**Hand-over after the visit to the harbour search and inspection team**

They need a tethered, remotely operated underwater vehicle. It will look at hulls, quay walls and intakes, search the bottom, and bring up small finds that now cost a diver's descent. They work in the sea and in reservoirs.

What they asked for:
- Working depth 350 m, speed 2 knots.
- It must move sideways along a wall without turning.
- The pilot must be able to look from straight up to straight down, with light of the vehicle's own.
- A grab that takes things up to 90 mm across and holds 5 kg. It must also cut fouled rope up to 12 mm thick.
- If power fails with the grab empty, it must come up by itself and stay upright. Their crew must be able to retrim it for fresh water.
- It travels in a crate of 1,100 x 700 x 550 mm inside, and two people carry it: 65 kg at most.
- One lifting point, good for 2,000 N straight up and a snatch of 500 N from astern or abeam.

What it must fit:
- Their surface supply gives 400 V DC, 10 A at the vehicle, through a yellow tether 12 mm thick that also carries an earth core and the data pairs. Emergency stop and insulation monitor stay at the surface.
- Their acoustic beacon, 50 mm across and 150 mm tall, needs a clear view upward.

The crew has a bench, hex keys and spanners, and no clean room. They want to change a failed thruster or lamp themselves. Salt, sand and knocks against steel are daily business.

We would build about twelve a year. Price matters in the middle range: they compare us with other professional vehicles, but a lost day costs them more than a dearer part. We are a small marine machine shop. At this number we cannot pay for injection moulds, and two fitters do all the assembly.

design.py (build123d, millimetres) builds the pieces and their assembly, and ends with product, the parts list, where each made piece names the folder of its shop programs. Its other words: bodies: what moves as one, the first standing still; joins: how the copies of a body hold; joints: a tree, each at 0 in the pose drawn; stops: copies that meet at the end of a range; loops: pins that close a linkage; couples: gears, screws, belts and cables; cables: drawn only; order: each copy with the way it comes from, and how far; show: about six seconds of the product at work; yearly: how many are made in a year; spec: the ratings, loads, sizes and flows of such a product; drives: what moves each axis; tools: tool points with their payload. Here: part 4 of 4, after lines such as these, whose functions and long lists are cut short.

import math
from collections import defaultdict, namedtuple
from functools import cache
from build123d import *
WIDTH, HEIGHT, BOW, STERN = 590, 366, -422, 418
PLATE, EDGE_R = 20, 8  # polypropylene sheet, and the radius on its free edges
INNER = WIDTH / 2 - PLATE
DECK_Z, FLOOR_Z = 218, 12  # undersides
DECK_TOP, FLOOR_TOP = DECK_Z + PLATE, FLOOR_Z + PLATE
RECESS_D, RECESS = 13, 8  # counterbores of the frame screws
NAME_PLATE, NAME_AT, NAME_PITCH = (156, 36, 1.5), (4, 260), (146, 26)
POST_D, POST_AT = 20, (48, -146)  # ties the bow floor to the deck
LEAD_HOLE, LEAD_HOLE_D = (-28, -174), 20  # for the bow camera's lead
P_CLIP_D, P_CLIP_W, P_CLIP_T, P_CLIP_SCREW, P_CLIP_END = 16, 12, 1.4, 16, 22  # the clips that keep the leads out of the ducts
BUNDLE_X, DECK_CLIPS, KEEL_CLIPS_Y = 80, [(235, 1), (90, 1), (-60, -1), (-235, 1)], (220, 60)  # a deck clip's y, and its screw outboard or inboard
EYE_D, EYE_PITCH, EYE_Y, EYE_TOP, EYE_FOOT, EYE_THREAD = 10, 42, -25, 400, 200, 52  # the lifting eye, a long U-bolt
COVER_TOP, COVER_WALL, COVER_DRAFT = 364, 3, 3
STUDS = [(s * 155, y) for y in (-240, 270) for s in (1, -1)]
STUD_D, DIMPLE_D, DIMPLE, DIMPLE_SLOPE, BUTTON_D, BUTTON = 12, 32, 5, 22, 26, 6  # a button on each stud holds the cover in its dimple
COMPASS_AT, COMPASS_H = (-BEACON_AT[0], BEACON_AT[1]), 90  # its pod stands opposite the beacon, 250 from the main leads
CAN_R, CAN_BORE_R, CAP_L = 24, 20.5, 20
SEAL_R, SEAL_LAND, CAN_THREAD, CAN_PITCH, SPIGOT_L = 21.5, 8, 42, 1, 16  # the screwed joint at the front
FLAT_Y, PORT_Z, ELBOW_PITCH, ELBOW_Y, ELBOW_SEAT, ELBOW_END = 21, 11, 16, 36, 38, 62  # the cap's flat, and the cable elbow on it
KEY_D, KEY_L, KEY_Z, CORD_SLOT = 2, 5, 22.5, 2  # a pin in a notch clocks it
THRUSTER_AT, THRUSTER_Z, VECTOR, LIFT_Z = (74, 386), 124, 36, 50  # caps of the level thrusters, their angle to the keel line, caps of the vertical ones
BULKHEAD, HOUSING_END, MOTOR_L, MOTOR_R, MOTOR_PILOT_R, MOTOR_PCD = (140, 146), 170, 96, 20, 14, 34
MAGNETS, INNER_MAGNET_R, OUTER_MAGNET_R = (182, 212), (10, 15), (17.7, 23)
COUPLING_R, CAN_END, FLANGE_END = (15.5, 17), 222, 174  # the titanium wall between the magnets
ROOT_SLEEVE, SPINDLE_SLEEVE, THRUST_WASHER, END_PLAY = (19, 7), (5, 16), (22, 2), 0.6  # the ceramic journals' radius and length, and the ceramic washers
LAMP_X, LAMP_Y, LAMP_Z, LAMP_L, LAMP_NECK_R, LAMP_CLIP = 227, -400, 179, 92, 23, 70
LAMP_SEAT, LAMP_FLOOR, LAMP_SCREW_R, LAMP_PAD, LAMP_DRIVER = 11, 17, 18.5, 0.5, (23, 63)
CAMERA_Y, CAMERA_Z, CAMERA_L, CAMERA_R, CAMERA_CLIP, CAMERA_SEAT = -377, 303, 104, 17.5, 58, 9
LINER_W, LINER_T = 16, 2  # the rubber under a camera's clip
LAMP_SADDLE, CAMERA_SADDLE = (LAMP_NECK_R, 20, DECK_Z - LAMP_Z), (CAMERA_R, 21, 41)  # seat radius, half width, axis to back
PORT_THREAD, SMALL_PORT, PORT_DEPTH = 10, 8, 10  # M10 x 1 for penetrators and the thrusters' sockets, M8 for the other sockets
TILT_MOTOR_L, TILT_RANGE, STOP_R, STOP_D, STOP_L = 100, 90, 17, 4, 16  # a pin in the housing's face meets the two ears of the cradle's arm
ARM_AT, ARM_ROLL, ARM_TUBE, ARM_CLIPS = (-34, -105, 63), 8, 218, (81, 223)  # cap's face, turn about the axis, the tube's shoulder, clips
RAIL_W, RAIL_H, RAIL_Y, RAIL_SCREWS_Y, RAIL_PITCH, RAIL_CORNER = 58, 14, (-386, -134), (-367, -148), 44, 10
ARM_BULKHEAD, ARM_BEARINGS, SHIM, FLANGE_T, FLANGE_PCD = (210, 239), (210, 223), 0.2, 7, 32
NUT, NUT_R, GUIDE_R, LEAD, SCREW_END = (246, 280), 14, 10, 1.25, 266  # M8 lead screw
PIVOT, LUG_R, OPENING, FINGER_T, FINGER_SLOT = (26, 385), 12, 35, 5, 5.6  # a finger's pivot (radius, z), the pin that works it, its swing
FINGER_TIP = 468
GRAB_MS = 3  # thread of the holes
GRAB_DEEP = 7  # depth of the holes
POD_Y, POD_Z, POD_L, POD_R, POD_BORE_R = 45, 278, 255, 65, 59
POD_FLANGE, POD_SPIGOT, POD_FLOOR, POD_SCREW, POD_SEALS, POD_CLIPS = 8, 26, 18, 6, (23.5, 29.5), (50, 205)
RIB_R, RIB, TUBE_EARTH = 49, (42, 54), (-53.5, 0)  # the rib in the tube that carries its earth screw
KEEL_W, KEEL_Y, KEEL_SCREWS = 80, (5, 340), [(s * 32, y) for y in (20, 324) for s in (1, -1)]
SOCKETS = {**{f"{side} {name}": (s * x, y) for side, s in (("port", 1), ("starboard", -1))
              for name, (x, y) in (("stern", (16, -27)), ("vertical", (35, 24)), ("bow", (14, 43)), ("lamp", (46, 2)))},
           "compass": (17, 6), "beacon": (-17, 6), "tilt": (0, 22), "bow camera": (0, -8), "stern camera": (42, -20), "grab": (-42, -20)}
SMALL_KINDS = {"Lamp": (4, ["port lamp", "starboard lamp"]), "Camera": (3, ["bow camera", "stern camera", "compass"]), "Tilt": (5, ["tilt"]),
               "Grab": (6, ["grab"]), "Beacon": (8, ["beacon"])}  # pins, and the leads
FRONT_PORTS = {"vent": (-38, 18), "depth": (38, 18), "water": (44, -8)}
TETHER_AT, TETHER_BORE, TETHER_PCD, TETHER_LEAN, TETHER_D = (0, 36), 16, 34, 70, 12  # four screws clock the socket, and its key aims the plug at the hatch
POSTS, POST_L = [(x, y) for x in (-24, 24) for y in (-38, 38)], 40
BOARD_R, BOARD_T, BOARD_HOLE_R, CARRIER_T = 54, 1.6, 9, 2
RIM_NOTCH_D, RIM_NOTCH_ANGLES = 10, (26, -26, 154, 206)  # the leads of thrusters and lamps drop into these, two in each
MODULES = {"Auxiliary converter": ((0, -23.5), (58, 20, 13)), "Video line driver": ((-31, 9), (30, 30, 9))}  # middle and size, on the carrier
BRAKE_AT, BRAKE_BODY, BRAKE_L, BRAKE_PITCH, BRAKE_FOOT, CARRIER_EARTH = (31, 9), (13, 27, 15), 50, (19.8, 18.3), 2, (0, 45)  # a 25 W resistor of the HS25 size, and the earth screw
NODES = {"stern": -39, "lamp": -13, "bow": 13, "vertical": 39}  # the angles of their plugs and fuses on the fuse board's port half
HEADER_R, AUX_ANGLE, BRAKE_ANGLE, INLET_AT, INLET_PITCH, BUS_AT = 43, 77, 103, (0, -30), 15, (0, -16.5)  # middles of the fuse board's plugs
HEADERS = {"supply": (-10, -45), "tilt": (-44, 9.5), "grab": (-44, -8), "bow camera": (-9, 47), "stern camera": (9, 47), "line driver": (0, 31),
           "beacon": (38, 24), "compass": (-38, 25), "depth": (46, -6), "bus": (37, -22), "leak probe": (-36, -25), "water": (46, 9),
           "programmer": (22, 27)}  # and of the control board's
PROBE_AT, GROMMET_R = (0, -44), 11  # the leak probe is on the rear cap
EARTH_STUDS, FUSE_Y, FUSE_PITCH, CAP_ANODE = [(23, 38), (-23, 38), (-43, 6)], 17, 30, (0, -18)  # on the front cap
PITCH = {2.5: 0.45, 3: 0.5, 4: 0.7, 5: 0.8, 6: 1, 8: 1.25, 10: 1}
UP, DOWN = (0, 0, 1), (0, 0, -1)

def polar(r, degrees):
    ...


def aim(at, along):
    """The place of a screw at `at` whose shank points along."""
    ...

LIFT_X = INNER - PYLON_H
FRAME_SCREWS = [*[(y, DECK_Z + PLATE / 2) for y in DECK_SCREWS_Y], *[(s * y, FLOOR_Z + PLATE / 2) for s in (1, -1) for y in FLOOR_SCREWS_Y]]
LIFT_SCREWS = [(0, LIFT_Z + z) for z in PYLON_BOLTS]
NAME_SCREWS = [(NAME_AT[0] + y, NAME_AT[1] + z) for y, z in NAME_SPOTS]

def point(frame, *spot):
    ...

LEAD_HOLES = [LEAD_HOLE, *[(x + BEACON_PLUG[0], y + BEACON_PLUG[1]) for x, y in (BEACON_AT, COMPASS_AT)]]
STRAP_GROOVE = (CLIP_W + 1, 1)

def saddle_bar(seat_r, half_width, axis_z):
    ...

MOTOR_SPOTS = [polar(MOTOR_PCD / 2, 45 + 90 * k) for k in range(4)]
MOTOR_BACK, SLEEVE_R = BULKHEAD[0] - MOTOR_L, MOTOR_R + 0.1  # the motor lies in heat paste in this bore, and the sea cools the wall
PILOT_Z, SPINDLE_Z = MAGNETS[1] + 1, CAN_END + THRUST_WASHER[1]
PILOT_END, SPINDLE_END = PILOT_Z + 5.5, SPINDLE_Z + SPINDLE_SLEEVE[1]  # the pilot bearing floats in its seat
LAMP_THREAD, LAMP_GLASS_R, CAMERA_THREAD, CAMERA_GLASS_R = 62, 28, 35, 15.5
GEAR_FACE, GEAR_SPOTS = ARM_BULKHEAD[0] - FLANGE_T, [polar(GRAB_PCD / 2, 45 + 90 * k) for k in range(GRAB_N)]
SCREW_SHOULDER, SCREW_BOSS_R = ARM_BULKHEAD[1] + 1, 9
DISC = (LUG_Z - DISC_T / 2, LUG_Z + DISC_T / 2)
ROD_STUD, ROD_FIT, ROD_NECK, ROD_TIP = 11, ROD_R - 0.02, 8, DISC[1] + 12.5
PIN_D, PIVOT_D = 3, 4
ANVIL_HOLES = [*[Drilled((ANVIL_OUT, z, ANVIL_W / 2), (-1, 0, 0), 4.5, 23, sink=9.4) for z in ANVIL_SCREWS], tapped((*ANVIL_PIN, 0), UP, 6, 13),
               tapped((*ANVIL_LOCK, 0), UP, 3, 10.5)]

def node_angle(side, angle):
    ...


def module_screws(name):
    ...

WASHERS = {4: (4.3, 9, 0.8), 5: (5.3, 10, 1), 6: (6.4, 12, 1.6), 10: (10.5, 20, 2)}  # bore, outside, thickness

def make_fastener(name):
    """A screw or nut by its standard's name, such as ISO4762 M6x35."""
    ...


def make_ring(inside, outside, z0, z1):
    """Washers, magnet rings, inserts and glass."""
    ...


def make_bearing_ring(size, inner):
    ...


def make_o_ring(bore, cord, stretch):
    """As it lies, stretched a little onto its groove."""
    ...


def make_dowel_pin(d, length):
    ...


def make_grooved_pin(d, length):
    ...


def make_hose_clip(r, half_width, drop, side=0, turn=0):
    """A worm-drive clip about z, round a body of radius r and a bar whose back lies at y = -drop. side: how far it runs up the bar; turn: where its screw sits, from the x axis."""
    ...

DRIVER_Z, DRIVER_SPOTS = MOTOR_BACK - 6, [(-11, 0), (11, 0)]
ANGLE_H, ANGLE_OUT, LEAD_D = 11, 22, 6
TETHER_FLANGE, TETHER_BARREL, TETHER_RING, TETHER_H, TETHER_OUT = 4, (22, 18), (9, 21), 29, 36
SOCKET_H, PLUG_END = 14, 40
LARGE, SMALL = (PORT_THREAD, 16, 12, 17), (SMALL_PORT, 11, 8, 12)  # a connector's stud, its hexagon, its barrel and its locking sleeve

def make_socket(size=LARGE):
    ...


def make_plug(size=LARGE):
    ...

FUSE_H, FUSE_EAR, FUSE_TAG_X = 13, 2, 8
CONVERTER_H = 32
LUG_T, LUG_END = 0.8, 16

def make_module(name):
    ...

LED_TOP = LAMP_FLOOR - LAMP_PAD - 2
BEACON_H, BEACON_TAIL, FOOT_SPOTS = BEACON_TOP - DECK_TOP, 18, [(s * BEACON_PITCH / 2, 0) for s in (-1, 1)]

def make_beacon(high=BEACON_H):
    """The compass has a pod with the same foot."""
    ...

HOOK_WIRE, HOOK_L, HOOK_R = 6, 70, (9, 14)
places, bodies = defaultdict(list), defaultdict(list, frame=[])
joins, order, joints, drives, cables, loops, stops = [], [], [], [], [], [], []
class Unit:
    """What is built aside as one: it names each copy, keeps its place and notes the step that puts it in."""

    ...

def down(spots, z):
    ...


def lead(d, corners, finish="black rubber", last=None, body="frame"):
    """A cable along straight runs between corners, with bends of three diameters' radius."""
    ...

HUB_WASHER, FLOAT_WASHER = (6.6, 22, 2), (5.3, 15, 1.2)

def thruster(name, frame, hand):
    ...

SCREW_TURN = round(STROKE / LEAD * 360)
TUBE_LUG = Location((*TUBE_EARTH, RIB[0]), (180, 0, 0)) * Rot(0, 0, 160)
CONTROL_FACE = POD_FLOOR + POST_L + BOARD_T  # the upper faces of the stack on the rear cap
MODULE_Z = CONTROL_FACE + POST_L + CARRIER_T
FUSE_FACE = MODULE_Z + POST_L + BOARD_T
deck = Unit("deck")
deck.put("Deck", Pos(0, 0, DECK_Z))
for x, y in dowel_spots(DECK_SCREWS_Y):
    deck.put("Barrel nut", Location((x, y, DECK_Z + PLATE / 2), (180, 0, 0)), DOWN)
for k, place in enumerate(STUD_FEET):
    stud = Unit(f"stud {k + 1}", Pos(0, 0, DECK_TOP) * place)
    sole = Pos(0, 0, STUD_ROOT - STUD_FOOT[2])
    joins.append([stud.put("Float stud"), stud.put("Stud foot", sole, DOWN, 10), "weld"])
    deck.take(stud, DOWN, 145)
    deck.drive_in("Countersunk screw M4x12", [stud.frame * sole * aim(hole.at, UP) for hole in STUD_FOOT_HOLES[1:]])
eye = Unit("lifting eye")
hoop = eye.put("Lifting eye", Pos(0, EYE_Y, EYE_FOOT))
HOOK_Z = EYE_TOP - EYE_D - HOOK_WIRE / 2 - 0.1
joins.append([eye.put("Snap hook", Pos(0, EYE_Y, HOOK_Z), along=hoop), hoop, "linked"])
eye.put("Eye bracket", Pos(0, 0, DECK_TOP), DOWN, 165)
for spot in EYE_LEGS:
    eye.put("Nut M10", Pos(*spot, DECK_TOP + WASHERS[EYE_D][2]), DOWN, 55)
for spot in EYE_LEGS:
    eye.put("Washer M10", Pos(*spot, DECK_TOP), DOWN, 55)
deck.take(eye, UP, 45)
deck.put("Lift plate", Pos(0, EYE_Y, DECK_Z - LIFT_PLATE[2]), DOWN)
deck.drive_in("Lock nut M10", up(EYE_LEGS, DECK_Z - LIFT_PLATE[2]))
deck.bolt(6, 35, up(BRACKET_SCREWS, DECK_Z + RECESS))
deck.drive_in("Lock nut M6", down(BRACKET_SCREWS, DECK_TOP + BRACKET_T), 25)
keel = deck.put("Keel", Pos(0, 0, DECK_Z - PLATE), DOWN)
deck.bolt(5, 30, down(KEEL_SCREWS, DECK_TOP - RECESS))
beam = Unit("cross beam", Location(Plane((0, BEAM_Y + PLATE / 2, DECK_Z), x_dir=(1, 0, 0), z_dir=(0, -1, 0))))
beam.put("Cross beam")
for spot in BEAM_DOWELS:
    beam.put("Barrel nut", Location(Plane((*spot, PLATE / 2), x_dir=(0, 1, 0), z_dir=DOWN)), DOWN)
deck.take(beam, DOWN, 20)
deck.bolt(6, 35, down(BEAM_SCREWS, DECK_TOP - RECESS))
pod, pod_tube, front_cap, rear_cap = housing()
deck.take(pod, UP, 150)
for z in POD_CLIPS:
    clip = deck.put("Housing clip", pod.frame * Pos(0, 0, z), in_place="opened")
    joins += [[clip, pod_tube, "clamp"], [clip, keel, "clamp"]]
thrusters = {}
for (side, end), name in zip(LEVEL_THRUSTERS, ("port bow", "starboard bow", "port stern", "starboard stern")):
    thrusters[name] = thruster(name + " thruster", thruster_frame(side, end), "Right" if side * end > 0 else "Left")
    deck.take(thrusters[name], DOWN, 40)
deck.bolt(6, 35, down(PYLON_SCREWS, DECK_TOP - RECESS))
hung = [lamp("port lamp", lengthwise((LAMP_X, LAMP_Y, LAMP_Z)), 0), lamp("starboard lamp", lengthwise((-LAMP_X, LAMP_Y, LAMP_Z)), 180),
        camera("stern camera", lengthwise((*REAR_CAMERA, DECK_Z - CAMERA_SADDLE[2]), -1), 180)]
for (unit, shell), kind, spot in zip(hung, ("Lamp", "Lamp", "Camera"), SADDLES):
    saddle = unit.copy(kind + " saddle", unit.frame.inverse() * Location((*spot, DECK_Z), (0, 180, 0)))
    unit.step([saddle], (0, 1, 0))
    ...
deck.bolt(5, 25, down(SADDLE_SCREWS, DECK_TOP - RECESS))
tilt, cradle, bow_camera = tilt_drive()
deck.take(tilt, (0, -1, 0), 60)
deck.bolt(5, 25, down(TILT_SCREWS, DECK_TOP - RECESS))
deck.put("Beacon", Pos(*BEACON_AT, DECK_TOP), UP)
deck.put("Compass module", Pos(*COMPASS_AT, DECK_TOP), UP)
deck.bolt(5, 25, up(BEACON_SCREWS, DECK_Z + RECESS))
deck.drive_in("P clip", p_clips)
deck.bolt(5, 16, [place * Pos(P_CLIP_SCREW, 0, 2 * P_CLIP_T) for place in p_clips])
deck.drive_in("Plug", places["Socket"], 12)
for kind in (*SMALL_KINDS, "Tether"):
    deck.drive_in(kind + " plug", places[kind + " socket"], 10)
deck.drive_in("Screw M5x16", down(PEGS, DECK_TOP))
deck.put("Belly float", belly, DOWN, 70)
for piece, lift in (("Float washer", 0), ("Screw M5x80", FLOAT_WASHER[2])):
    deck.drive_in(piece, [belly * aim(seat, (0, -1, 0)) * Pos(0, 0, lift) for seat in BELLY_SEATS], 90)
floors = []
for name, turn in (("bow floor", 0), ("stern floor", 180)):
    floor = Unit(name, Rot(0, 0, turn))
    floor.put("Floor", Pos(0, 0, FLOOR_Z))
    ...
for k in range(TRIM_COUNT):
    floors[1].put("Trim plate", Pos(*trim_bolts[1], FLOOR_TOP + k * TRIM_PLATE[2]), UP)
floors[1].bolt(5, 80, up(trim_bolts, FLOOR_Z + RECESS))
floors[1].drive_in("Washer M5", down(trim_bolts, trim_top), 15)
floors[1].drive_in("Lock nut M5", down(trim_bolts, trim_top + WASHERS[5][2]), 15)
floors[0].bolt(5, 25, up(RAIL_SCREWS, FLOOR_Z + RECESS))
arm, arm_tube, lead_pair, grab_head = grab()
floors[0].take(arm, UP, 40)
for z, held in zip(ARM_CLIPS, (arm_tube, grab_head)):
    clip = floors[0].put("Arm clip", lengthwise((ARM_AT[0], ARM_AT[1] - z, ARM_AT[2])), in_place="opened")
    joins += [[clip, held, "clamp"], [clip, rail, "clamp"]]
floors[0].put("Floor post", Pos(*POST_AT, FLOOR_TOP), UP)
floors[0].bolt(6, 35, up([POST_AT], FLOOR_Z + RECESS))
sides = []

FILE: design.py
for side, name, hand in ((1, "Port", "Right"), (-1, "Starboard", "Left")):
    unit = Unit(name.lower() + " side")
    unit.put(name + " side plate", Location(Plane((side * INNER, 0, 0), x_dir=(0, side, 0), z_dir=(side, 0, 0))))
    unit.put("Name plate", Location(Plane((side * WIDTH / 2, *NAME_AT), x_dir=(0, side, 0), z_dir=(side, 0, 0))), (side, 0, 0))
    unit.drive_in("Button screw M3x10", [aim((side * (WIDTH / 2 + NAME_PLATE[2]), *spot), (-side, 0, 0)) for spot in NAME_SCREWS])
    lift = thrusters[name.lower() + " vertical"] = thruster(name.lower() + " vertical thruster",
        Location(Plane((side * LIFT_X, 0, LIFT_Z), x_dir=(0, -side, 0), z_dir=UP)), hand)
    unit.take(lift, (-side, 0, 0), 30)
    unit.bolt(6, 35, [aim((side * (WIDTH / 2 - RECESS), *spot), (-side, 0, 0)) for spot in LIFT_SCREWS])
    sides.append(unit)

vehicle = Unit("vehicle")
vehicle.take(deck, None, 0)
vehicle.take(floors[0], DOWN, 60)
vehicle.bolt(6, 35, down([POST_AT], DECK_TOP - RECESS))
for side, unit in zip((1, -1), sides):
    vehicle.take(unit, (side, 0, 0), 220)
    if side > 0:
        vehicle.take(floors[1], (-1, 0, 0), 30)
    vehicle.bolt(6, 35, [aim((side * (WIDTH / 2 - RECESS), *spot), (-side, 0, 0)) for spot in FRAME_SCREWS])
for piece in ("Port bow float", "Starboard bow float", "Port stern float", "Starboard stern float"):
    vehicle.put(piece, Pos(0, 0, DECK_TOP), UP, 160)
vehicle.put("Cover", way=UP, travel=240)
vehicle.drive_in("Cover button", down(STUDS, COVER_TOP - DIMPLE))
vehicle.drive_in("Countersunk screw M8x20", down(STUDS, COVER_TOP - DIMPLE + BUTTON))
order += vehicle.steps

# the leads outside
CLIP_Z, LAY = DECK_Z - P_CLIP_T - P_CLIP_D / 2, 3.1  # the middle of a bundle under the deck, and from there to each lead
LANE_Z, NOTCH_Z, LOW_Z = CLIP_Z - PLATE, CLIP_Z + LAY, CLIP_Z - LAY  # under the keel, and the upper and lower leads under the deck


def from_socket(name, row, drop=0, joins_at=0, lane=(0, 0)):
    """From a plug on the rear cap, down through the deck, and forward under it into its lane (x, z), which it joins at this y."""
    (x, height), plug_y = SOCKETS[name], POD_Y + POD_L + PLUG_END
    y, z = plug_y + 19 + 6.5 * row, LANE_Z - drop
    return [(x, plug_y, POD_Z + height), (x, y, POD_Z + height), (x, y, z), (x, 336, z), (lane[0], joins_at, lane[1])]


def along_keel(name, row, drop, joins_at, across, above, notch_x):
    """Through the keel's clips and the cross beam's middle notch."""
    lane = (across * LAY, LANE_Z + above * LAY)
    return [*from_socket(name, row, drop, joins_at, lane), (lane[0], 40, lane[1]), (notch_x, -30, LANE_Z), (notch_x, -85, NOTCH_Z)]


def to_elbow(unit, height):
    """Down the cap side of a pylon into the cable elbow."""
    return [unit.at(0, height, 93), unit.at(0, ELBOW_Y, 93), unit.at(0, ELBOW_Y, ELBOW_END)]


for side, name, (light, _), pod_name, (pod_x, pod_y) in ((1, "port", hung[0], "compass", LEAD_HOLES[2]), (-1, "starboard", hung[1], "beacon", LEAD_HOLES[1])):
    stern, lift, bow = (thrusters[f"{name} {which}"] for which in ("stern", "vertical", "bow"))
    outer, inner = side * (BUNDLE_X + LAY), side * (BUNDLE_X - LAY)
    way = from_socket(name + " stern", 0)
    lead(LEAD_D, [*way[:2], (*way[1][:2], 205), *to_elbow(stern, 205 - THRUSTER_Z)])
    lead(LEAD_D, [*from_socket(name + " vertical", 1, 28, 250, (outer, LOW_Z)), (outer, 52, LOW_Z), (side * (LIFT_X + ELBOW_Y), 52, LIFT_Z + 88),
                  lift.at(0, ELBOW_Y, 88), lift.at(0, ELBOW_Y, ELBOW_END)])
    lead(LEAD_D, [*from_socket(name + " bow", 3, 21, 305, (outer, NOTCH_Z)), (outer, -258, NOTCH_Z), *to_elbow(bow, NOTCH_Z - THRUSTER_Z)])
    x, y, z = light.at(0, 0, LAMP_L + ANGLE_H)
    lead(LEAD_D, [*from_socket(name + " lamp", 3, 28, 270, (inner, NOTCH_Z)), (inner, -266, NOTCH_Z), (side * 95, -335, NOTCH_Z), (side * 150, -335, NOTCH_Z),
                  (side * 175, y, z), (x - side * ANGLE_OUT, y, z)])
    lead(5, [*from_socket(pod_name, 2, 7, 250, (inner, LOW_Z)), (inner, pod_y, LOW_Z), (pod_x, pod_y, LOW_Z - 2), (pod_x, pod_y, DECK_TOP - BEACON_TAIL)])
x, y, z = hung[2][0].at(0, 0, CAMERA_L + ANGLE_H)
way = from_socket("stern camera", 0)
lead(LEAD_D, [*way[:2], (*way[1][:2], 200), (100, 345, 209), (160, 325, 209), (172, y, z), (x - ANGLE_OUT, y, z)])
x, y, z = tilt.at(0, ELBOW_Y, ELBOW_END)
lead(LEAD_D, [*along_keel("tilt", 3, 28, 305, -1, 1, -29), (-29, -135, NOTCH_Z), (x + 19.5, -160, NOTCH_Z), (x + 19.5, y, NOTCH_Z), (x + 19.5, y, z), (x, y, z)])
x, y, z = arm.at(0, ELBOW_Y, ELBOW_END)
lead(LEAD_D, [*along_keel("grab", 1, 21, 290, 1, -1, 8), (8, -138, NOTCH_Z), (28, y - 22, 165), (28, y - 22, z + 22), (x, y - 22, z), (x, y, z)])
x, y, z = bow_camera.at(0, 0, CAMERA_L + ANGLE_H)
SLACK_Z = 160  # the loop under the deck pays out through its hole as the camera tilts down
lead(5, [*along_keel("bow camera", 1, 7, 305, 1, 1, -20), (-20, -140, NOTCH_Z), (-20, -140, SLACK_Z), (*LEAD_HOLE, SLACK_Z), (*LEAD_HOLE, z + 4), (-52, -215, z),
         (-52, y, z), (x - ANGLE_OUT, y, z)], last="cradle")
start = Vector(front_cap.at(*TETHER_AT, -TETHER_H))
rise = Vector(front_cap.way((*polar(1, TETHER_LEAN), 0)))
lead(TETHER_D, [start + rise * TETHER_OUT, start + rise * 75, (-33, 0, 420), (-15, -5, 465), (10, 0, 525)], "yellow rubber")
top = HOOK_Z + HOOK_L - HOOK_WIRE - 1
cables.append({"d": 8, "finish": "black fabric",
               "through": [["frame", [-4, EYE_Y, top + 75], [-0.1, 0, -1]], ["frame", [-20, EYE_Y, top + 22], [0, 0, -1]],
                           ["frame", [0, EYE_Y, top], [1, 0, 0]], ["frame", [22, EYE_Y, top + 22], [0.15, 0, 1]],
                           ["frame", [30, EYE_Y, top + 75], [0.15, 0, 1]]]})  # the tether's strain relief

# The leads inside the housing, about the rear cap
# Each lead from the front cap is 150 longer than drawn and lies coiled before the fuse board, so that either cap can be drawn out
# An end of a lead: where it lies, how far it runs along the axis, and how much further while it crosses to the boards' middle holes.
CONVERTER_TOP, FRONT_PORT_Z, HARNESS_D, MAIN_D = POD_L - POD_FLOOR - CONVERTER_H, POD_L - PORT_DEPTH, 2.5, 5.5
PLUG_H, TERMINAL_H = 6, 11  # where leads end above a board


def at_socket(name):
    return *SOCKETS[name], PORT_DEPTH, 13, 18


def at_front(x, y):
    return -x, y, FRONT_PORT_Z, -50, -25


def at_fuse(x, y, rise=20):
    return x, y, FUSE_FACE + PLUG_H, rise, 0


def at_control(name, slant=0):
    return *HEADERS[name], CONTROL_FACE + PLUG_H, 15, slant


def at_module(name, dx=0):
    (x, y), (_, _, height) = MODULES[name]
    return x + dx, y, MODULE_Z + height, 12, 0


def harness(a, b, lane, d=HARNESS_D, finish="black rubber"):
    ways = [[(x, y, z), (x, y, z + rise), (*lane, z + rise + slant)] for x, y, z, rise, slant in (a, b)]
    lead(d, [rear_cap.at(*spot) for spot in (*ways[0], *reversed(ways[1]))], finish)


LANE_R, RIM_LANE, RIM_LEAN = 6.8, (BOARD_R - 1.8, 1.8), (BOARD_R + 1, 6)  # the thin leads' ring; radius and angle off its notch's middle for a node's lead, in the stack and above it
for s, side, colour in ((1, "port", "red"), (-1, "starboard", "black")):
    for node, angle in NODES.items():
        socket, header, notch = SOCKETS[f"{side} {node}"], polar(HEADER_R, node_angle(s, angle)), math.copysign(RIM_NOTCH_ANGLES[0], angle)
        away = math.copysign(1, notch - angle)
        lane, lean = (polar(r, node_angle(s, notch + away * off)) for r, off in (RIM_LANE, RIM_LEAN))
        top, round_post = FUSE_FACE + 36 + 2 * away, [(s * 17, 26, 38)] * (node == "bow")
        lead(3, [rear_cap.at(*spot) for spot in ((*socket, PORT_DEPTH), (*socket, 30), *round_post, (*lane, 46), (*lane, FUSE_FACE + 8), (*lean, top),
                                                 (*header, top), (*header, FUSE_FACE + PLUG_H))])
    terminal = (INLET_AT[0] - s * INLET_PITCH / 2, INLET_AT[1])  # the main leads, of 10 mm2, end in angled ring lugs on the fuse board's screw terminals
    lead(MAIN_D, [rear_cap.at(*spot) for spot in ((-s * 10, -15, CONVERTER_TOP), (-s * 10, -15, CONVERTER_TOP - 12), (*terminal, FUSE_FACE + 24),
                                                  (*terminal, FUSE_FACE + TERMINAL_H))], colour + " plastic")
    end = (BRAKE_AT[0], BRAKE_AT[1] + s * (BRAKE_L / 2 - 2), MODULE_Z + BRAKE_BODY[2] / 2, 22, 0)
    harness(at_fuse(*polar(HEADER_R, BRAKE_ANGLE - 5 * s), 25), end, polar(LANE_R, 10 + 15 * s), 1.8, colour + " plastic")
for name, lane, slant in (("stern camera", polar(LANE_R, 10), 0), ("compass", polar(LANE_R, 150), 0), ("beacon", polar(LANE_R, 55), 0),
                          ("grab", polar(LANE_R, 215), 0), ("tilt", polar(LANE_R, 180), 3), ("bow camera", polar(LANE_R, 100), 0)):
    harness(at_socket(name), at_control(name, slant), lane)
harness((*PROBE_AT, POD_FLOOR + 3, 9, 12), at_control("leak probe"), polar(LANE_R, 255))
harness(at_fuse(*BUS_AT), at_control("bus", 8), (0, 0))
harness(at_fuse(*polar(HEADER_R, AUX_ANGLE)), at_module("Auxiliary converter", -10), polar(LANE_R, 60), 3)
harness(at_module("Auxiliary converter", 10), at_control("supply", 8), polar(LANE_R, 290), 3)
harness(at_module("Video line driver"), at_control("line driver", 8), polar(LANE_R, 125))
harness(at_front(*FRONT_PORTS["depth"]), at_control("depth", 8), polar(LANE_R, 250))
harness(at_front(*FRONT_PORTS["water"]), at_control("water", 8), polar(LANE_R, 215))


def arch(a, b, top, finish):
    """A wire on the front cap, up from one terminal and down to another."""
    lead(1.8, [front_cap.at(*spot) for spot in (a, (*a[:2], top), (*b[:2], top), b)], finish)


def from_lug(x, y, top):
    return [front_cap.at(x, y - back, z) for back, z in ((LUG_END, POD_FLOOR + 2), (LUG_END + 8, POD_FLOOR + 2), (LUG_END + 8, top))]


(x, y), fuse_top, bus_top = TETHER_AT, POD_FLOOR + FUSE_H, POD_FLOOR + CONVERTER_H
arch((x - 2, y, PORT_DEPTH), (-FUSE_TAG_X, FUSE_Y, fuse_top), fuse_top + 8, "red plastic")
arch((FUSE_TAG_X, FUSE_Y, fuse_top), (FUSE_TAG_X, 0, bus_top), bus_top + 8, "red plastic")
arch((x, y - 2, PORT_DEPTH), (x, 0, bus_top), bus_top + 8, "black plastic")
lead(1.8, [*from_lug(*EARTH_STUDS[0], bus_top), front_cap.at(x + 2, y, bus_top), front_cap.at(x + 2, y, PORT_DEPTH)], "green-yellow plastic")  # the tether's earth core
lane, (x, y) = polar(LANE_R, 95), CARRIER_EARTH
lead(1.8, [*from_lug(*EARTH_STUDS[1], bus_top), *[rear_cap.at(*spot) for spot in (
    (*lane, FUSE_FACE + 35), (*lane, MODULE_Z + 25), (x, y - LUG_END - 8, MODULE_Z + 12), (x, y - LUG_END - 8, MODULE_Z + 2), (x, y - LUG_END, MODULE_Z + 2))]],
     "green-yellow plastic")  # bonds carrier, posts and rear cap
lead(1.8, [*from_lug(*EARTH_STUDS[2], RIB[0] - 2), point(front_cap.frame * TUBE_LUG, 0, -LUG_END, 2)], "green-yellow plastic")  # bonds the tube
harness(at_front(TETHER_AT[0], TETHER_AT[1] + 2), at_module("Video line driver", -5), polar(LANE_R, 160), 2)  # the tether's twisted pairs


def thread(male, d, z0, z1, pitch=1, at=(0, 0)):
    return {"male": male, "d": d, "pitch": pitch, "from": [*at, z0], "to": [*at, z1]}


def spigot_thread(z, way):
    return thread(True, CAN_THREAD, z + way * (SEAL_LAND + 2), z + way * SPIGOT_L, CAN_PITCH)


def mouth_thread(z, way):
    return thread(False, CAN_THREAD, z + way * (SEAL_LAND + 1), z + way * (SPIGOT_L + 1), CAN_PITCH)


def hole_threads(holes):
    return [{"male": False, "d": h.d, "pitch": PITCH[h.d], "from": list(h.at), "to": list(Vector(h.at) + Vector(h.along) * h.thread)}
            for h in holes if h.thread]


WHITE, BLACK, STEEL, ALU, V4A = "#dcdfdc plastic", "black anodised", "stainless steel", "aluminium 6061-T6", "stainless steel 316"
MADE = {  # material, finish, threads that take another made piece
    "Port side plate": ("PP", WHITE), "Starboard side plate": ("PP", WHITE), "Deck": ("PP", WHITE), "Floor": ("PP", WHITE),
    "Cross beam": ("PP", WHITE), "Arm rail": ("PP", WHITE), "Keel": ("PP", WHITE), "Lamp saddle": ("PP", WHITE), "Camera saddle": ("PP", WHITE),
    "Ballast bar": (V4A, STEEL), "Trim plate": (V4A, STEEL), "Name plate": (V4A, STEEL), "Lift plate": (V4A, STEEL), "Lifting eye": (V4A, STEEL),
    "Eye bracket": (V4A, STEEL), "Floor post": (V4A, STEEL), "Cover button": (V4A, STEEL),
    "Float stud": (V4A, STEEL), "Stud foot": (V4A, STEEL), "Cover": ("ASA", "#f9b800 plastic"),
    **{name + " float": ("foam", "#e8862a plastic") for name in ("Port bow", "Starboard bow", "Port stern", "Starboard stern", "Belly")},  # rigid closed-cell PVC of 300 kg/m3, which bears 350 m
    "End cap": (ALU, BLACK), "Motor housing": (ALU, BLACK, [mouth_thread(HOUSING_END, -1)]),
    "Coupling can": ("titanium grade 2", "titanium", [spigot_thread(HOUSING_END, -1), thread(True, 6, SPINDLE_END + 2, SPINDLE_END + 13)]),
    "Magnet carrier": ("stainless steel 430", STEEL), "Hub bush": ("phenolic laminate", "#3b2a1e plastic"), "Front bush": ("phenolic laminate", "#3b2a1e plastic"),
    "Right propeller": ("PA12", "#a5121f plastic"), "Left propeller": ("PA12", "#a5121f plastic"),
    "Duct": ("PP", "#26272b plastic"), "Pylon": ("PA12", WHITE), "Stay tube": (V4A, STEEL),
    "Lamp body": (ALU, BLACK, [thread(True, LAMP_THREAD, LAMP_SEAT + 1.6, LAMP_SEAT + 9)]),
    "Lamp bezel": ("acetal (POM)", "#26272b plastic", [thread(False, LAMP_THREAD, LAMP_SEAT + 3, LAMP_SEAT + 9)]),
    "Camera body": (ALU, BLACK, [thread(True, CAMERA_THREAD, CAMERA_SEAT + 1.6, CAMERA_SEAT + 9)]),
    "Camera bezel": ("acetal (POM)", "#26272b plastic", [thread(False, CAMERA_THREAD, CAMERA_SEAT + 3, CAMERA_SEAT + 9)]),
    "Camera window": ("acrylic", "clear"),
    "Tilt housing": (ALU, BLACK), "Tilt shaft": (V4A, STEEL), "Tilt clamp": ("acetal (POM)", "#26272b plastic"),
    "Cradle": ("PA12", "#3a3a40 plastic"), "Cradle arm": (V4A, STEEL),
    "Arm tube": (ALU, BLACK), "Grab head": (ALU, BLACK),
    "Motor flange": (ALU, "aluminium"), "Lead screw": (V4A, STEEL, [thread(True, 8, SCREW_SHOULDER + 2, SCREW_END, LEAD)]),
    "Lead nut": ("phosphor bronze", "bronze", [thread(False, 8, *NUT, LEAD)]),
    "Push rod": (V4A, STEEL, [thread(True, 8, NUT[1] - ROD_STUD, NUT[1] - 2, LEAD), thread(True, ROD_NECK, DISC[1] - 0.5, ROD_TIP, LEAD)]),
    "Finger disc": (V4A, STEEL), "Finger": (V4A, STEEL), "Cutter finger": (V4A, STEEL), "Cutter blade": ("stainless steel 420", "blackened steel"),
    "Anvil": (ALU, BLACK, hole_threads(ANVIL_HOLES)), "Rope guide": (V4A, STEEL, [thread(True, 6, -11, -2)]),
    "Housing tube": (ALU, BLACK), "Front cap": (ALU, BLACK), "Rear cap": (ALU, BLACK), "Carrier": ("aluminium 5052-H32", "aluminium"),
    "Fuse board": ("FR4", "green plastic"), "Control board": ("FR4", "green plastic"),
}
# All in A4 stainless steel. Screws in metal threads are set in thread locker, but for those of earth lugs and anodes, and the cover's four, which are greased.
FASTENERS = {**{f"Screw {size}": f"ISO4762 {size}"
                for size in ("M3x10", "M3x12", "M3x25", "M3x35", "M4x8", "M4x10", "M4x16", "M4x25", "M5x16", "M5x25", "M5x30", "M5x80", "M6x35")},
             **{f"Button screw {size}": f"ISO7380 {size}" for size in ("M3x6", "M3x8", "M3x10", "M4x10", "M4x12")},
             **{f"Countersunk screw {size}": f"ISO10642 {size}" for size in ("M3x8", "M3x10", "M3x12", "M4x12", "M4x30", "M5x20", "M8x20")},
             **{f"Lock nut M{d}": f"ISO10511 M{d}" for d in (3, 4, 5, 6, 8, 10)},
             **{f"Set screw {size}": f"ISO4026 {size}" for size in ("M3x8", "M4x5", "M4x6")}, "Nut M10": "ISO4032 M10"}
O_RINGS = {"Can O-ring": (39, 2, 0.4), "Cap O-ring": (38, 2, 0.4), "Lamp O-ring": (50, 2, 0.4), "Camera O-ring": (25, 2, 0.4), "Tilt O-ring": (9.5, 1.5, 0.05),
           "Rod O-ring": (11.5, 1.5, 0.18), "Elbow O-ring": (7.5, 1.5, 0.05),
           "Housing O-ring": (114, 2, 0.4)}  # bore, cord, stretch
BEARINGS = {688: (8, 10.6, 16, 5), 71901: (12, 15.8, 24, 6)}  # bore, inner ring, outside, width
GROOVED_PINS = [(PIN_D, 20), (PIVOT_D, 24)]
PORT_STUD = [thread(True, PORT_THREAD, -PORT_DEPTH, 0)]


def bought(name, material, finish, grams, threads=None):
    return {"bought": name, "material": material, "finish": finish, "grams": grams, **({"threads": threads} if threads else {})}


def clip_entry(sizes, grams, sleeved=False):
    name = f"worm-drive hose clip {sizes} mm, band 12 mm, A4" + ", in a black sleeve" * sleeved
    return {**bought(name, V4A, "#26272b plastic" if sleeved else STEEL, grams), "flexible": True}


THRUSTER_MOTOR = "brushless gear motor 40 mm, 48 V 380 W, Hall sensors, planetary 4.3:1, 1800 rpm, 1.8 N m"
TILT_MOTOR = ("flanged gear motor 28 x 100 mm, 24 V 5 W, self-locking 1200:1, 5 rpm, 2 N m, slip clutch 4 N m, potentiometer 10k on the output, "
              "cross-drilled shaft")  # a knock on the camera slips the clutch, and the potentiometer still reads its true angle
GRAB_DRIVE = "planetary gear motor 36 mm, 24 V, 200 rpm, 0.9 N m, encoder"
THRUST_BEARING = "angular contact ball bearing 71901, 25 deg, 12 x 24 x 6"
LED = "COB LED 36 V 36 W on an aluminium plate"
CONNECTOR = "wet-mate connector, keyed, 6 pins, 300 V 10 A a pin, 70 bar, M10 x 1 with face seal"
SMALL_CONNECTOR = "micro wet-mate connector, keyed, {} pins, 150 V 3.5 A, 70 bar, M8 with face seal"
TETHER_CONNECTOR = "tether connector, keyed, 3 power and 4 signal pins, 600 V 15 A, 70 bar"
UNITS = {
    "Barrel nut": bought("cross dowel barrel nut M6, 10 x 14, slotted, A4", V4A, STEEL, 6.9,
                         [{"male": False, "d": 6, "pitch": 1, "from": [-5, 0, 0], "to": [5, 0, 0]}]),
    **{f"Washer M{d}": {"bought": f"ISO7089 M{d}", "material": V4A, "finish": STEEL} for d in WASHERS},
    "Cradle washer": bought("large washer ISO 7093 M4, A4", V4A, STEEL, 1), "Hub washer": bought("extra large washer ISO 7094 M6, A4", V4A, STEEL, 5.5),
    "Float washer": bought("large washer ISO 7093 M5, A4", V4A, STEEL, 1.5),
    **{f"Bearing 688 {ring} ring": {"bought": "BEARING 688"} for ring in ("inner", "outer")},
    **{f"Bearing 71901 {ring} ring": bought(THRUST_BEARING, "bearing steel 100Cr6", "steel", grams) for ring, grams in (("inner", 4), ("outer", 7))},
    **{f"Grooved pin {d}x{length}": bought(f"grooved pin ISO 8745 {d} x {length}, half-length taper grooved, A4", V4A, STEEL, round(d * d * length / 160, 1))
       for d, length in GROOVED_PINS},
    "Guide pin": {"bought": "ISO2338 4x50", "material": V4A, "finish": STEEL},
    "Cap pin": {"bought": f"ISO2338 {KEY_D}x{KEY_L}", "material": V4A, "finish": STEEL},
    "Stop pin": {"bought": f"ISO2338 {STOP_D}x{STOP_L}", "material": V4A, "finish": STEEL},
    "Cap cord": {**bought("nylon locking cord 1.5 mm", "PA6", "#e8701a plastic", 0.3), "flexible": True},
    "Root sleeve": bought("alumina bearing sleeve 34 x 38 x 7", "ceramic", "white plastic", 6),
    "Spindle sleeve": bought("alumina bearing sleeve 6 x 10 x 16", "ceramic", "white plastic", 3),
    "Thrust washer": bought("alumina thrust washer 6 x 22 x 2", "ceramic", "white plastic", 2.7),
    "Can anode": bought("zinc button anode 16 x 5", "zinc", "zinc", 6.5),
    "Driver pad": bought("silicone foam pad 14 x 9", "foam", "grey plastic", 0.4),
    "Lens ring": bought("black foam ring 21 x 16 x 10", "foam", "black rubber", 0.3),
    "Clip liner": {**bought("rubber liner 16 x 2 for a hose clip", "rubber CR", "black rubber", 2.3), "flexible": True},
    "Shim ring": bought("shim ring DIN 988 17 x 24 x 0.2", "steel DC01", "steel", 0.4),
    "Spring pin": {**bought("slotted spring pin ISO 8752 2 x 16, heavy duty, 2.82 kN", "spring steel", "steel", 0.2), "flexible": True},
    "P clip": bought("nylon P-clip 16 mm, 12 wide, M5, black", "PA6", "black plastic", 1.6),
    "Stay screw": bought("long countersunk screw DIN 965 M3 x 50, A4", V4A, STEEL, 2.8, [thread(True, 3, -50, -2, 0.5)]),
    "Stay insert": {"bought": "INSERT M3x5"},
    "Cable elbow": bought("moulded right-angle penetrator, flanged for an O-ring, 6 cores, 10 A a core, 70 bar", "PEEK", "#1b1b1d plastic", 30),
    "Thruster motor": bought(THRUSTER_MOTOR, "steel C45", "steel", 740,
                             [*[thread(False, 3, BULKHEAD[0] - 8, BULKHEAD[0], 0.5, spot) for spot in MOTOR_SPOTS],
                              *[thread(False, 3, MOTOR_BACK, MOTOR_BACK + 8, 0.5, spot) for spot in DRIVER_SPOTS]]),
    "Thruster motor shaft": bought(THRUSTER_MOTOR, "steel C45", "steel", 12),
    "Motor driver": bought("brushless driver board 48 V, 20 A in the phases, with phase and supply current limits, RS-485 proof to 60 V, 32 mm", "FR4",
                           "green plastic", 15),
    "Inner magnet ring": bought("NdFeB ring magnet 30 x 20 x 30, 12 poles, N42SH", "NdFeB", "nickel", 88),
    "Outer magnet ring": bought("NdFeB ring magnet 46 x 35.4 x 30, 12 poles, N42SH, on an iron yoke of 2.5, sealed in a stainless sleeve of 0.3", "NdFeB",
                                "nickel", 155),
    "Tilt motor": bought(TILT_MOTOR, "steel C45", "steel", 300), "Tilt motor shaft": bought(TILT_MOTOR, "steel C45", "steel", 8),
    "Grab gearbox": bought(GRAB_DRIVE, "steel and zinc", "steel", 151.8, [thread(False, GRAB_MS, 0, -GRAB_DEEP, 0.5, spot) for spot in GEAR_SPOTS]),
    "Grab motor": bought(GRAB_DRIVE, "zinc steel", "grey zinc steel", 227), "Grab shaft": bought(GRAB_DRIVE, "steel C45", "steel", 11),
    "Lamp window": bought("toughened glass disc 56 x 8", "glass", "clear", 49),
    "Lamp driver": bought("potted LED driver 48 V to 1 A, dimmed by RS-485 proof to 60 V, with a keyed plug", "PC", "black plastic", 35),
    "Earth lug": bought("earth ring lug 1.5 mm2 for M4, tinned", "copper", "tin", 1),
    "Lock washer M4": bought("toothed lock washer DIN 6798 A 4.3, A4", V4A, STEEL, 0.2),
    "Grommet": bought("grommet 22 x 18 for 2 mm sheet", "rubber CR", "black rubber", 1.3),
    "Thermal pad": bought("thermal pad 0.5 mm, 6 W/mK", "silicone", "grey plastic", 1),
    "Leak probe": bought("leak probe, two contacts under a sponge, 14 mm", "FR4", "blue plastic", 0.8),
    "LED plate": bought(LED, ALU, "aluminium", 8), "LED carrier": bought(LED, "ceramic", "white plastic", 2),
    "LED emitter": bought(LED, "resin", "#ffd21e plastic", 0.3),
    "Camera module": bought("colour bullet camera module 22 mm, 12 V 1.5 W, with lens and a keyed plug", "PC", "black plastic", 40),
    "Angle penetrator": bought("right-angle penetrator M10 x 1 with face seal, 4 cores, 5 A, 70 bar", "PEEK", "#1b1b1d plastic", 12, PORT_STUD),
    "Tether socket": bought("flanged socket with piston and face seal of " + TETHER_CONNECTOR, V4A, STEEL, 85,
                            [thread(True, TETHER_BARREL[0], TETHER_RING[0], TETHER_BARREL[1], 1.5)]),
    "Tether plug": bought("right-angle plug with locking ring and bend relief of " + TETHER_CONNECTOR, "rubber CR", "#1b1b1d plastic", 70,
                          [thread(False, TETHER_BARREL[0], TETHER_RING[0], TETHER_BARREL[1], 1.5)]),
    **{kind + " socket": bought("socket of " + SMALL_CONNECTOR.format(pins), V4A, STEEL, 10,
                                [thread(True, SMALL_PORT, -PORT_DEPTH, 0, PITCH[SMALL_PORT]), thread(True, SMALL[2], 5, SOCKET_H)])
       for kind, (pins, _) in SMALL_KINDS.items()},
    **{kind + " plug": bought("plug with locking sleeve of " + SMALL_CONNECTOR.format(pins), "rubber CR", "#a5121f plastic", 8,
                              [thread(False, SMALL[2], 5, SOCKET_H)]) for kind, (pins, _) in SMALL_KINDS.items()},
    "Water contact": bought("water contact, two titanium pins, 70 bar, M10 x 1 with face seal", "PEEK", "#1b1b1d plastic", 5, PORT_STUD),
    "Socket": bought("socket of " + CONNECTOR, V4A, STEEL, 22, [*PORT_STUD, thread(True, 12, 5, SOCKET_H)]),
    "Plug": bought("plug with locking sleeve of " + CONNECTOR, "rubber CR", "#a5121f plastic", 18, [thread(False, 12, 5, SOCKET_H)]),
    "Depth sensor": bought("depth sensor 0 to 50 bar, 5 V, M10 x 1 with face seal", V4A, STEEL, 20, PORT_STUD),
    "Vent plug": bought("vent plug M10 x 1 with face seal, 70 bar", V4A, STEEL, 16, PORT_STUD),
    "Cap anode": bought("zinc disc anode 30 x 12", "zinc", "zinc", 57),
    "Inlet fuse": bought("ceramic fuse 5 x 20, 12.5 A, 400 V DC, in a covered holder", "PBT-GF30 V0", "black plastic", 5),
    "Brake resistor": bought("aluminium-housed wirewound resistor HS25, 1.5 ohm 25 W", ALU, "#c9a23a anodised", 14),
    "Board post": bought("brass board post M4 x 40, stud 8, 7 across flats", "brass C360", "brass", 13,
                         [thread(True, 4, -8, 0, 0.7), thread(False, 4, POST_L - 10, POST_L, 0.7)]),
    "Bus converter": bought("isolated DC-DC bus converter 400 V to 48 V, 3500 W, current limited at 73 A, baseplate cooled", ALU, "aluminium", 250),
    **{name: bought(text, "FR4", finish, grams, [thread(False, 3, 0, 5, 0.5, spot) for spot in module_screws(name)]) for name, text, finish, grams in (
        ("Auxiliary converter", "DC-DC converter 48 V to 24 V, 120 W", "black plastic", 45),
        ("Video line driver", "two-channel video and telemetry line driver, 12 V 2 W", "blue plastic", 14))},

    **{name: bought(text, "acetal (POM)", "#1b1b1d plastic", grams, [thread(False, 5, 0, 14, 0.8, spot) for spot in FOOT_SPOTS]) for name, text, grams in (
        ("Beacon", "acoustic positioning beacon 50 mm, 24 V 10 W, 500 m", 620),
        ("Compass module", "submersible compass and gyro pod 50 mm, heading, pitch and roll, 12 V 0.5 W, serial output, 500 m", 220))},
    "Anode": bought("zinc anode 24 x 11", "zinc", "zinc", 9), "Snap hook": bought("snap hook 6 x 70 with a screw gate, A4", V4A, STEEL, 43),
    "Lamp clip": clip_entry("50 to 70", 24), "Camera clip": clip_entry("40 to 60", 22), "Arm clip": clip_entry("50 to 70", 25, True),
    "Housing clip": clip_entry("130 to 150", 42),
}
OWN_SHAPES = {
    **{f"Washer M{d}": lambda sizes=sizes: make_ring(*sizes[:2], 0, sizes[2]) for d, sizes in WASHERS.items()},
    "Shim ring": lambda: make_ring(17, 23.95, 0, SHIM), "Guide pin": lambda: make_dowel_pin(4, 50),
    "Cradle washer": lambda: make_ring(4.3, 12, 0, 1), "Hub washer": lambda: make_ring(*HUB_WASHER[:2], 0, HUB_WASHER[2]),
    "Float washer": lambda: make_ring(*FLOAT_WASHER[:2], 0, FLOAT_WASHER[2]),
    "Stay screw": lambda: make_fastener("ISO10642 M3x50"), "Stay insert": lambda: make_ring(3, 4, -5, 0),
    "Inner magnet ring": lambda: make_ring(*[2 * r for r in INNER_MAGNET_R], *MAGNETS),
    "Outer magnet ring": lambda: make_ring(*[2 * r for r in OUTER_MAGNET_R], *MAGNETS),
    "Root sleeve": lambda: make_ring(2 * COUPLING_R[1], 2 * ROOT_SLEEVE[0], FLANGE_END, FLANGE_END + ROOT_SLEEVE[1]),
    "Spindle sleeve": lambda: make_ring(6.06, 2 * SPINDLE_SLEEVE[0], SPINDLE_Z, SPINDLE_END),
    "Thrust washer": lambda: make_ring(6.06, THRUST_WASHER[0], 0, THRUST_WASHER[1]),
    "Cap pin": lambda: make_dowel_pin(KEY_D, KEY_L), "Stop pin": lambda: make_dowel_pin(STOP_D, STOP_L),
    "Driver pad": lambda: make_ring(0, 14, LAMP_DRIVER[0] - 7.7, LAMP_DRIVER[0] + 1.3), "Lens ring": lambda: make_ring(16, 21, CAMERA_SEAT - 1, CAMERA_SEAT + 9),
    "Compass module": lambda: make_beacon(COMPASS_H),
    **{kind + " socket": lambda: make_socket(SMALL) for kind in SMALL_KINDS}, **{kind + " plug": lambda: make_plug(SMALL) for kind in SMALL_KINDS},
    "Lock washer M4": lambda: make_ring(4.3, 8, 0, 0.8), "Leak probe": lambda: make_ring(0, 14, 0, 3),
    "Lamp window": lambda: make_ring(0, 2 * LAMP_GLASS_R, 3, LAMP_SEAT), "Lamp driver": lambda: make_ring(0, 25.8, *LAMP_DRIVER),
    "LED emitter": lambda: make_ring(0, 19, LED_TOP - 1.6, LED_TOP - 1),
    "Lamp clip": lambda: make_hose_clip(*LAMP_SADDLE[:2], LAMP_SADDLE[2] - STRAP_GROOVE[1]),
    "Camera clip": lambda: make_hose_clip(CAMERA_R + LINER_T, CAMERA_SADDLE[1], CAMERA_SADDLE[2] - STRAP_GROOVE[1],
                                          saddle_bar(*CAMERA_SADDLE)[2] - STRAP_GROOVE[1], 15),
    "Arm clip": lambda: make_hose_clip(CAN_R, RAIL_W / 2, ARM_AT[2] - FLOOR_TOP, RAIL_H, 80),
    "Housing clip": lambda: make_hose_clip(POD_R, KEEL_W / 2, POD_Z - DECK_Z + PLATE, turn=45),
    **{name: lambda name=name: make_module(name) for name in MODULES}, **{name: lambda norm=norm: make_fastener(norm) for name, norm in FASTENERS.items()},
    **{name: lambda sizes=sizes: make_o_ring(*sizes) for name, sizes in O_RINGS.items()},
    **{"Grooved pin {}x{}".format(*sizes): lambda sizes=sizes: make_grooved_pin(*sizes) for sizes in GROOVED_PINS},
    **{f"Bearing {size} {ring} ring": lambda size=size, ring=ring: make_bearing_ring(size, ring == "inner") for size in BEARINGS
       for ring in ("inner", "outer")},
}


def folder(piece):
    return piece.lower().replace(" ", "_")


def copies(piece):
    shape = OWN_SHAPES[piece]() if piece in OWN_SHAPES else globals()["make_" + folder(piece)]()
    return [place * shape for place in places[piece]]


if __name__ == "__main__":
    assembly = Compound(children=[
        *copies("Port side plate"),  # Port side plate
        *copies("Starboard side plate"),  # Starboard side plate
        *copies("Deck"),  # Deck
        *copies("Floor"),  # Floor
        *copies("Cross beam"),  # Cross beam
        *copies("Arm rail"),  # Arm rail
        *copies("Keel"),  # Keel
        *copies("Lamp saddle"),  # Lamp saddle
        *copies("Camera saddle"),  # Camera saddle
        *copies("Ballast bar"),  # Ballast bar
        *copies("Trim plate"),  # Trim plate
        *copies("Name plate"),  # Name plate
        *copies("Lift plate"),  # Lift plate
        *copies("Lifting eye"),  # Lifting eye
        *copies("Eye bracket"),  # Eye bracket
        *copies("Floor post"),  # Floor post
        *copies("Cover button"),  # Cover button
        *copies("Float stud"),  # Float stud
        *copies("Stud foot"),  # Stud foot
        *copies("Cover"),  # Cover
        *copies("Port bow float"),  # Port bow float
        *copies("Starboard bow float"),  # Starboard bow float
        *copies("Port stern float"),  # Port stern float
        *copies("Starboard stern float"),  # Starboard stern float
        *copies("Belly float"),  # Belly float
        *copies("End cap"),  # End cap
        *copies("Motor housing"),  # Motor housing
        *copies("Coupling can"),  # Coupling can
        *copies("Magnet carrier"),  # Magnet carrier
        *copies("Hub bush"),  # Hub bush
        *copies("Front bush"),  # Front bush
        *copies("Right propeller"),  # Right propeller
        *copies("Left propeller"),  # Left propeller
        *copies("Duct"),  # Duct
        *copies("Pylon"),  # Pylon
        *copies("Stay tube"),  # Stay tube
        *copies("Lamp body"),  # Lamp body
        *copies("Lamp bezel"),  # Lamp bezel
        *copies("Camera body"),  # Camera body
        *copies("Camera bezel"),  # Camera bezel
        *copies("Camera window"),  # Camera window
        *copies("Tilt housing"),  # Tilt housing
        *copies("Tilt shaft"),  # Tilt shaft
        *copies("Tilt clamp"),  # Tilt clamp
        *copies("Cradle"),  # Cradle
        *copies("Cradle arm"),  # Cradle arm
        *copies("Arm tube"),  # Arm tube
        *copies("Grab head"),  # Grab head
        *copies("Motor flange"),  # Motor flange
        *copies("Lead screw"),  # Lead screw
        *copies("Lead nut"),  # Lead nut
        *copies("Push rod"),  # Push rod
        *copies("Finger disc"),  # Finger disc
        *copies("Finger"),  # Finger
        *copies("Cutter finger"),  # Cutter finger
        *copies("Cutter blade"),  # Cutter blade
        *copies("Anvil"),  # Anvil
        *copies("Rope guide"),  # Rope guide
        *copies("Housing tube"),  # Housing tube
        *copies("Front cap"),  # Front cap
        *copies("Rear cap"),  # Rear cap
        *copies("Carrier"),  # Carrier
        *copies("Fuse board"),  # Fuse board
        *copies("Control board"),  # Control board
        *copies("Screw M3x10"),  # Screw M3x10
        *copies("Screw M3x12"),  # Screw M3x12
        *copies("Screw M3x25"),  # Screw M3x25
        *copies("Screw M3x35"),  # Screw M3x35
        *copies("Screw M4x8"),  # Screw M4x8
        *copies("Screw M4x10"),  # Screw M4x10
        *copies("Screw M4x16"),  # Screw M4x16
        *copies("Screw M4x25"),  # Screw M4x25
        *copies("Screw M5x16"),  # Screw M5x16
        *copies("Screw M5x25"),  # Screw M5x25
        *copies("Screw M5x30"),  # Screw M5x30
        *copies("Screw M5x80"),  # Screw M5x80
        *copies("Screw M6x35"),  # Screw M6x35
        *copies("Button screw M3x6"),  # Button screw M3x6
        *copies("Button screw M3x8"),  # Button screw M3x8
        *copies("Button screw M3x10"),  # Button screw M3x10
        *copies("Button screw M4x10"),  # Button screw M4x10
        *copies("Button screw M4x12"),  # Button screw M4x12
        *copies("Countersunk screw M3x8"),  # Countersunk screw M3x8
        *copies("Countersunk screw M3x10"),  # Countersunk screw M3x10
        *copies("Countersunk screw M3x12"),  # Countersunk screw M3x12
        *copies("Countersunk screw M4x12"),  # Countersunk screw M4x12
        *copies("Countersunk screw M4x30"),  # Countersunk screw M4x30
        *copies("Countersunk screw M5x20"),  # Countersunk screw M5x20
        *copies("Countersunk screw M8x20"),  # Countersunk screw M8x20
        *copies("Lock nut M3"),  # Lock nut M3
        *copies("Lock nut M4"),  # Lock nut M4
        *copies("Lock nut M5"),  # Lock nut M5
        *copies("Lock nut M6"),  # Lock nut M6
        *copies("Lock nut M8"),  # Lock nut M8
        *copies("Lock nut M10"),  # Lock nut M10
        *copies("Set screw M3x8"),  # Set screw M3x8
        *copies("Set screw M4x5"),  # Set screw M4x5
        *copies("Set screw M4x6"),  # Set screw M4x6
        *copies("Nut M10"),  # Nut M10
        *copies("Can O-ring"),  # Can O-ring
        *copies("Cap O-ring"),  # Cap O-ring
        *copies("Lamp O-ring"),  # Lamp O-ring
        *copies("Camera O-ring"),  # Camera O-ring
        *copies("Tilt O-ring"),  # Tilt O-ring
        *copies("Rod O-ring"),  # Rod O-ring
        *copies("Elbow O-ring"),  # Elbow O-ring
        *copies("Housing O-ring"),  # Housing O-ring
        *copies("Barrel nut"),  # Barrel nut
        *copies("Washer M4"),  # Washer M4
        *copies("Washer M5"),  # Washer M5
        *copies("Washer M6"),  # Washer M6
        *copies("Washer M10"),  # Washer M10
        *copies("Cradle washer"),  # Cradle washer
        *copies("Hub washer"),  # Hub washer
        *copies("Float washer"),  # Float washer
        *copies("Thrust washer"),  # Thrust washer
        *copies("Root sleeve"),  # Root sleeve
        *copies("Spindle sleeve"),  # Spindle sleeve
        *copies("Bearing 688 inner ring"),  # Bearing 688 inner ring
        *copies("Bearing 688 outer ring"),  # Bearing 688 outer ring
        *copies("Bearing 71901 inner ring"),  # Bearing 71901 inner ring
        *copies("Bearing 71901 outer ring"),  # Bearing 71901 outer ring
        *copies("Grooved pin 3x20"),  # Grooved pin 3x20
        *copies("Grooved pin 4x24"),  # Grooved pin 4x24
        *copies("Guide pin"),  # Guide pin
        *copies("Cap pin"),  # Cap pin
        *copies("Stop pin"),  # Stop pin
        *copies("Cap cord"),  # Cap cord
        *copies("Shim ring"),  # Shim ring
        *copies("Spring pin"),  # Spring pin
        *copies("P clip"),  # P clip
        *copies("Stay screw"),  # Stay screw
        *copies("Stay insert"),  # Stay insert
        *copies("Cable elbow"),  # Cable elbow
        *copies("Thruster motor"),  # Thruster motor
        *copies("Thruster motor shaft"),  # Thruster motor shaft
        *copies("Motor driver"),  # Motor driver
        *copies("Inner magnet ring"),  # Inner magnet ring
        *copies("Outer magnet ring"),  # Outer magnet ring
        *copies("Tilt motor"),  # Tilt motor
        *copies("Tilt motor shaft"),  # Tilt motor shaft
        *copies("Grab gearbox"),  # Grab gearbox
        *copies("Grab motor"),  # Grab motor
        *copies("Grab shaft"),  # Grab shaft
        *copies("Lamp window"),  # Lamp window
        *copies("Lamp driver"),  # Lamp driver
        *copies("Driver pad"),  # Driver pad
        *copies("Earth lug"),  # Earth lug
        *copies("Lock washer M4"),  # Lock washer M4
        *copies("Grommet"),  # Grommet
        *copies("Thermal pad"),  # Thermal pad
        *copies("Leak probe"),  # Leak probe
        *copies("LED plate"),  # LED plate
        *copies("LED carrier"),  # LED carrier
        *copies("LED emitter"),  # LED emitter
        *copies("Camera module"),  # Camera module
        *copies("Lens ring"),  # Lens ring
        *copies("Angle penetrator"),  # Angle penetrator
        *copies("Socket"),  # Socket
        *copies("Plug"),  # Plug
        *copies("Lamp socket"),  # Lamp socket
        *copies("Lamp plug"),  # Lamp plug
        *copies("Camera socket"),  # Camera socket
        *copies("Camera plug"),  # Camera plug
        *copies("Tilt socket"),  # Tilt socket
        *copies("Tilt plug"),  # Tilt plug
        *copies("Grab socket"),  # Grab socket
        *copies("Grab plug"),  # Grab plug
        *copies("Beacon socket"),  # Beacon socket
        *copies("Beacon plug"),  # Beacon plug
        *copies("Tether socket"),  # Tether socket
        *copies("Tether plug"),  # Tether plug
        *copies("Depth sensor"),  # Depth sensor
        *copies("Water contact"),  # Water contact
        *copies("Vent plug"),  # Vent plug
        *copies("Cap anode"),  # Cap anode
        *copies("Inlet fuse"),  # Inlet fuse
        *copies("Board post"),  # Board post
        *copies("Bus converter"),  # Bus converter
        *copies("Brake resistor"),  # Brake resistor
        *copies("Auxiliary converter"),  # Auxiliary converter
        *copies("Video line driver"),  # Video line driver
        *copies("Compass module"),  # Compass module
        *copies("Beacon"),  # Beacon
        *copies("Anode"),  # Anode
        *copies("Can anode"),  # Can anode
        *copies("Snap hook"),  # Snap hook
        *copies("Lamp clip"),  # Lamp clip
        *copies("Camera clip"),  # Camera clip
        *copies("Clip liner"),  # Clip liner
        *copies("Arm clip"),  # Arm clip
        *copies("Housing clip"),  # Housing clip
    ])

SPIN = 2880
product = {
    "name": "Remotely operated underwater vehicle",
    "yearly": 12,
    "pieces": {
        **{name: {"folder": folder(name), "material": material, "finish": finish, **({"threads": more[0]} if more else {})}
           for name, (material, finish, *more) in MADE.items()},
        **{name: {"bought": norm, "material": V4A, "finish": STEEL} for name, norm in FASTENERS.items()},
        **{name: {"bought": f"ORING {bore}x{cord}", "material": "rubber NBR"} for name, (bore, cord, _) in O_RINGS.items()},
        **UNITS,
    },
    "bodies": dict(bodies),
    "joins": joins,
    "joints": joints,
    "loops": loops,
    "couples": [{"follows": "grab rod", "drive": "grab screw", "ratio": LEAD / 360, "between": lead_pair}],
    "stops": stops,
    "drives": drives,
    "tools": [{"on": grab_head, "at": arm.at(0, 0, FINGER_TIP - 25), "payload_kg": 5}],
    # Rails. The stop button and the insulation monitor open the tether's contactor in the surface rack, which takes every rail down.
    #   400 V DC, 8.1 A at most: surface supply -> tether -> its plug and socket -> inlet fuse of 12.5 A -> bus converter on the front cap.
    #       The tether's earth core ends on a stud of that cap; two more studs bond the tube, and the carrier with the rear cap.
    #   48 V, 73 A, where the converter limits it: leads of 10 mm2 -> screw terminals of 85 A on the fuse board -> six thrusters and two lamps (0.9 A each).
    #       A thruster draws 9.1 A at 1.8 N m and 1,800 rpm (78 per cent from rail to shaft). The driver in its can reads the Hall sensors, holds the phases
    #       to 18 A (3.6 N m) and its draw from the rail to 10 A: the peak is there up to 800 rpm, in starts and reversals. All at their limits take
    #       6 x 10 + 1.8 + 2.7 = 64.5 A. Each thruster has a 15 A fuse, two pins and cores a pole in header, plug, lead and elbow, and an RS-485 pair of its own
    #       to the hub on the fuse board, with a TVS diode on each line.
    #       Six braking thrusters give back up to 31 A and 8 J: a chopper there holds the rail under 54 V with the brake resistor.
    #   24 V, 5 A: fuse board -> auxiliary converter -> control board. Its two bridges drive the tilt motor (0.4 A, 0.8 at peak; the potentiometer is in the
    #       same lead) and the grab motor (1 A, held to 1.4 A; the encoder is in the same lead). The beacon has a fuse of 1 A. No axis has a brake.
    #       The grab finds its shut position at a crawl, slows over the last millimetre at each end and stops short of the head. When the count stands still
    #       the bridge is switched off and the screw holds; to break it free, the limit is 2.3 A for 0.2 s.
    #   12 V and 5 V inside, 1 A each, behind a diode and a reservoir: line driver, processor, depth sensor, water contact and leak probe.
    #   12 V and 5 V outside, from regulators of their own: cameras and compass, each through a resettable fuse; potentiometer and encoder.
    # The sea cools thrusters, lamps and converter, so out of it the controller lets thrusters and lamps run for 30 s only. The vehicle counts as wet while
    # the water contact, which lies 90 under the waterline and carries alternating current only, is wet, or while the depth sensor reads over 0.5 m.
    # No thruster acts in pitch, and the level ones push 70 under the centre of drag, against a righting moment of 23 N m. The controller reads pitch and roll
    # from the compass pod, and eases surge and sway as they near 20 deg: that leaves 115 N for good, and 2 knots take 105. Yaw and heave keep their full thrust.
    # With over 1 kg in the grab the vehicle hangs nose down, and is raised on its tether.
    "cables": cables,
    "order": order,
    "show": [
        {"move": {"camera tilt": 60, **{name + " thruster": SPIN / 2 for name in thrusters if "vertical" in name}}, "seconds": 1.2, "steady": True},
        {"light": True, "seconds": 0.3},
        {"move": {"camera tilt": -45, "grab screw": SCREW_TURN, **{name + " thruster": SPIN for name in thrusters}}, "seconds": 2.4, "steady": True},
        {"move": {"camera tilt": 0, "grab screw": 0, **{name + " thruster": 0 for name in thrusters}}, "seconds": 2.4, "steady": True},
    ],
    # It displaces 54.6 litres and weighs 55.5 kg. In the sea it floats level with about 5 N to spare, its centre of
    # buoyancy 43 above its centre of mass. For fresh water the six bars under the floors and the two forward bars on the stern floor come off, and it floats
    # with about 4.5 N to spare by calculation.
    "spec": {"grams": 50000, "size": [WIDTH + 6, None, None], "volts": 400, "watts": 3300, "ip": 68,
             "work": [{"drive": "grab screw", "by": "motor", "out": "finger 1", "travel": OPENING - 1, "newtons": 5000, "rated": 900}],  # 60 N at a finger's tip
             "loads": [*[{"on": hoop, "newtons": newtons, "way": way, "at": [0, EYE_Y, EYE_TOP - EYE_D / 2]}
                         for newtons, way in ((2000, [0, 0, 1]), (500, [0, 1, 0]), (500, [1, 0, 0]))],  # a lift, and a snatch on the tether astern and abeam
                       {"joint": "grab screw", "newton_metres": 0.9}]},
}
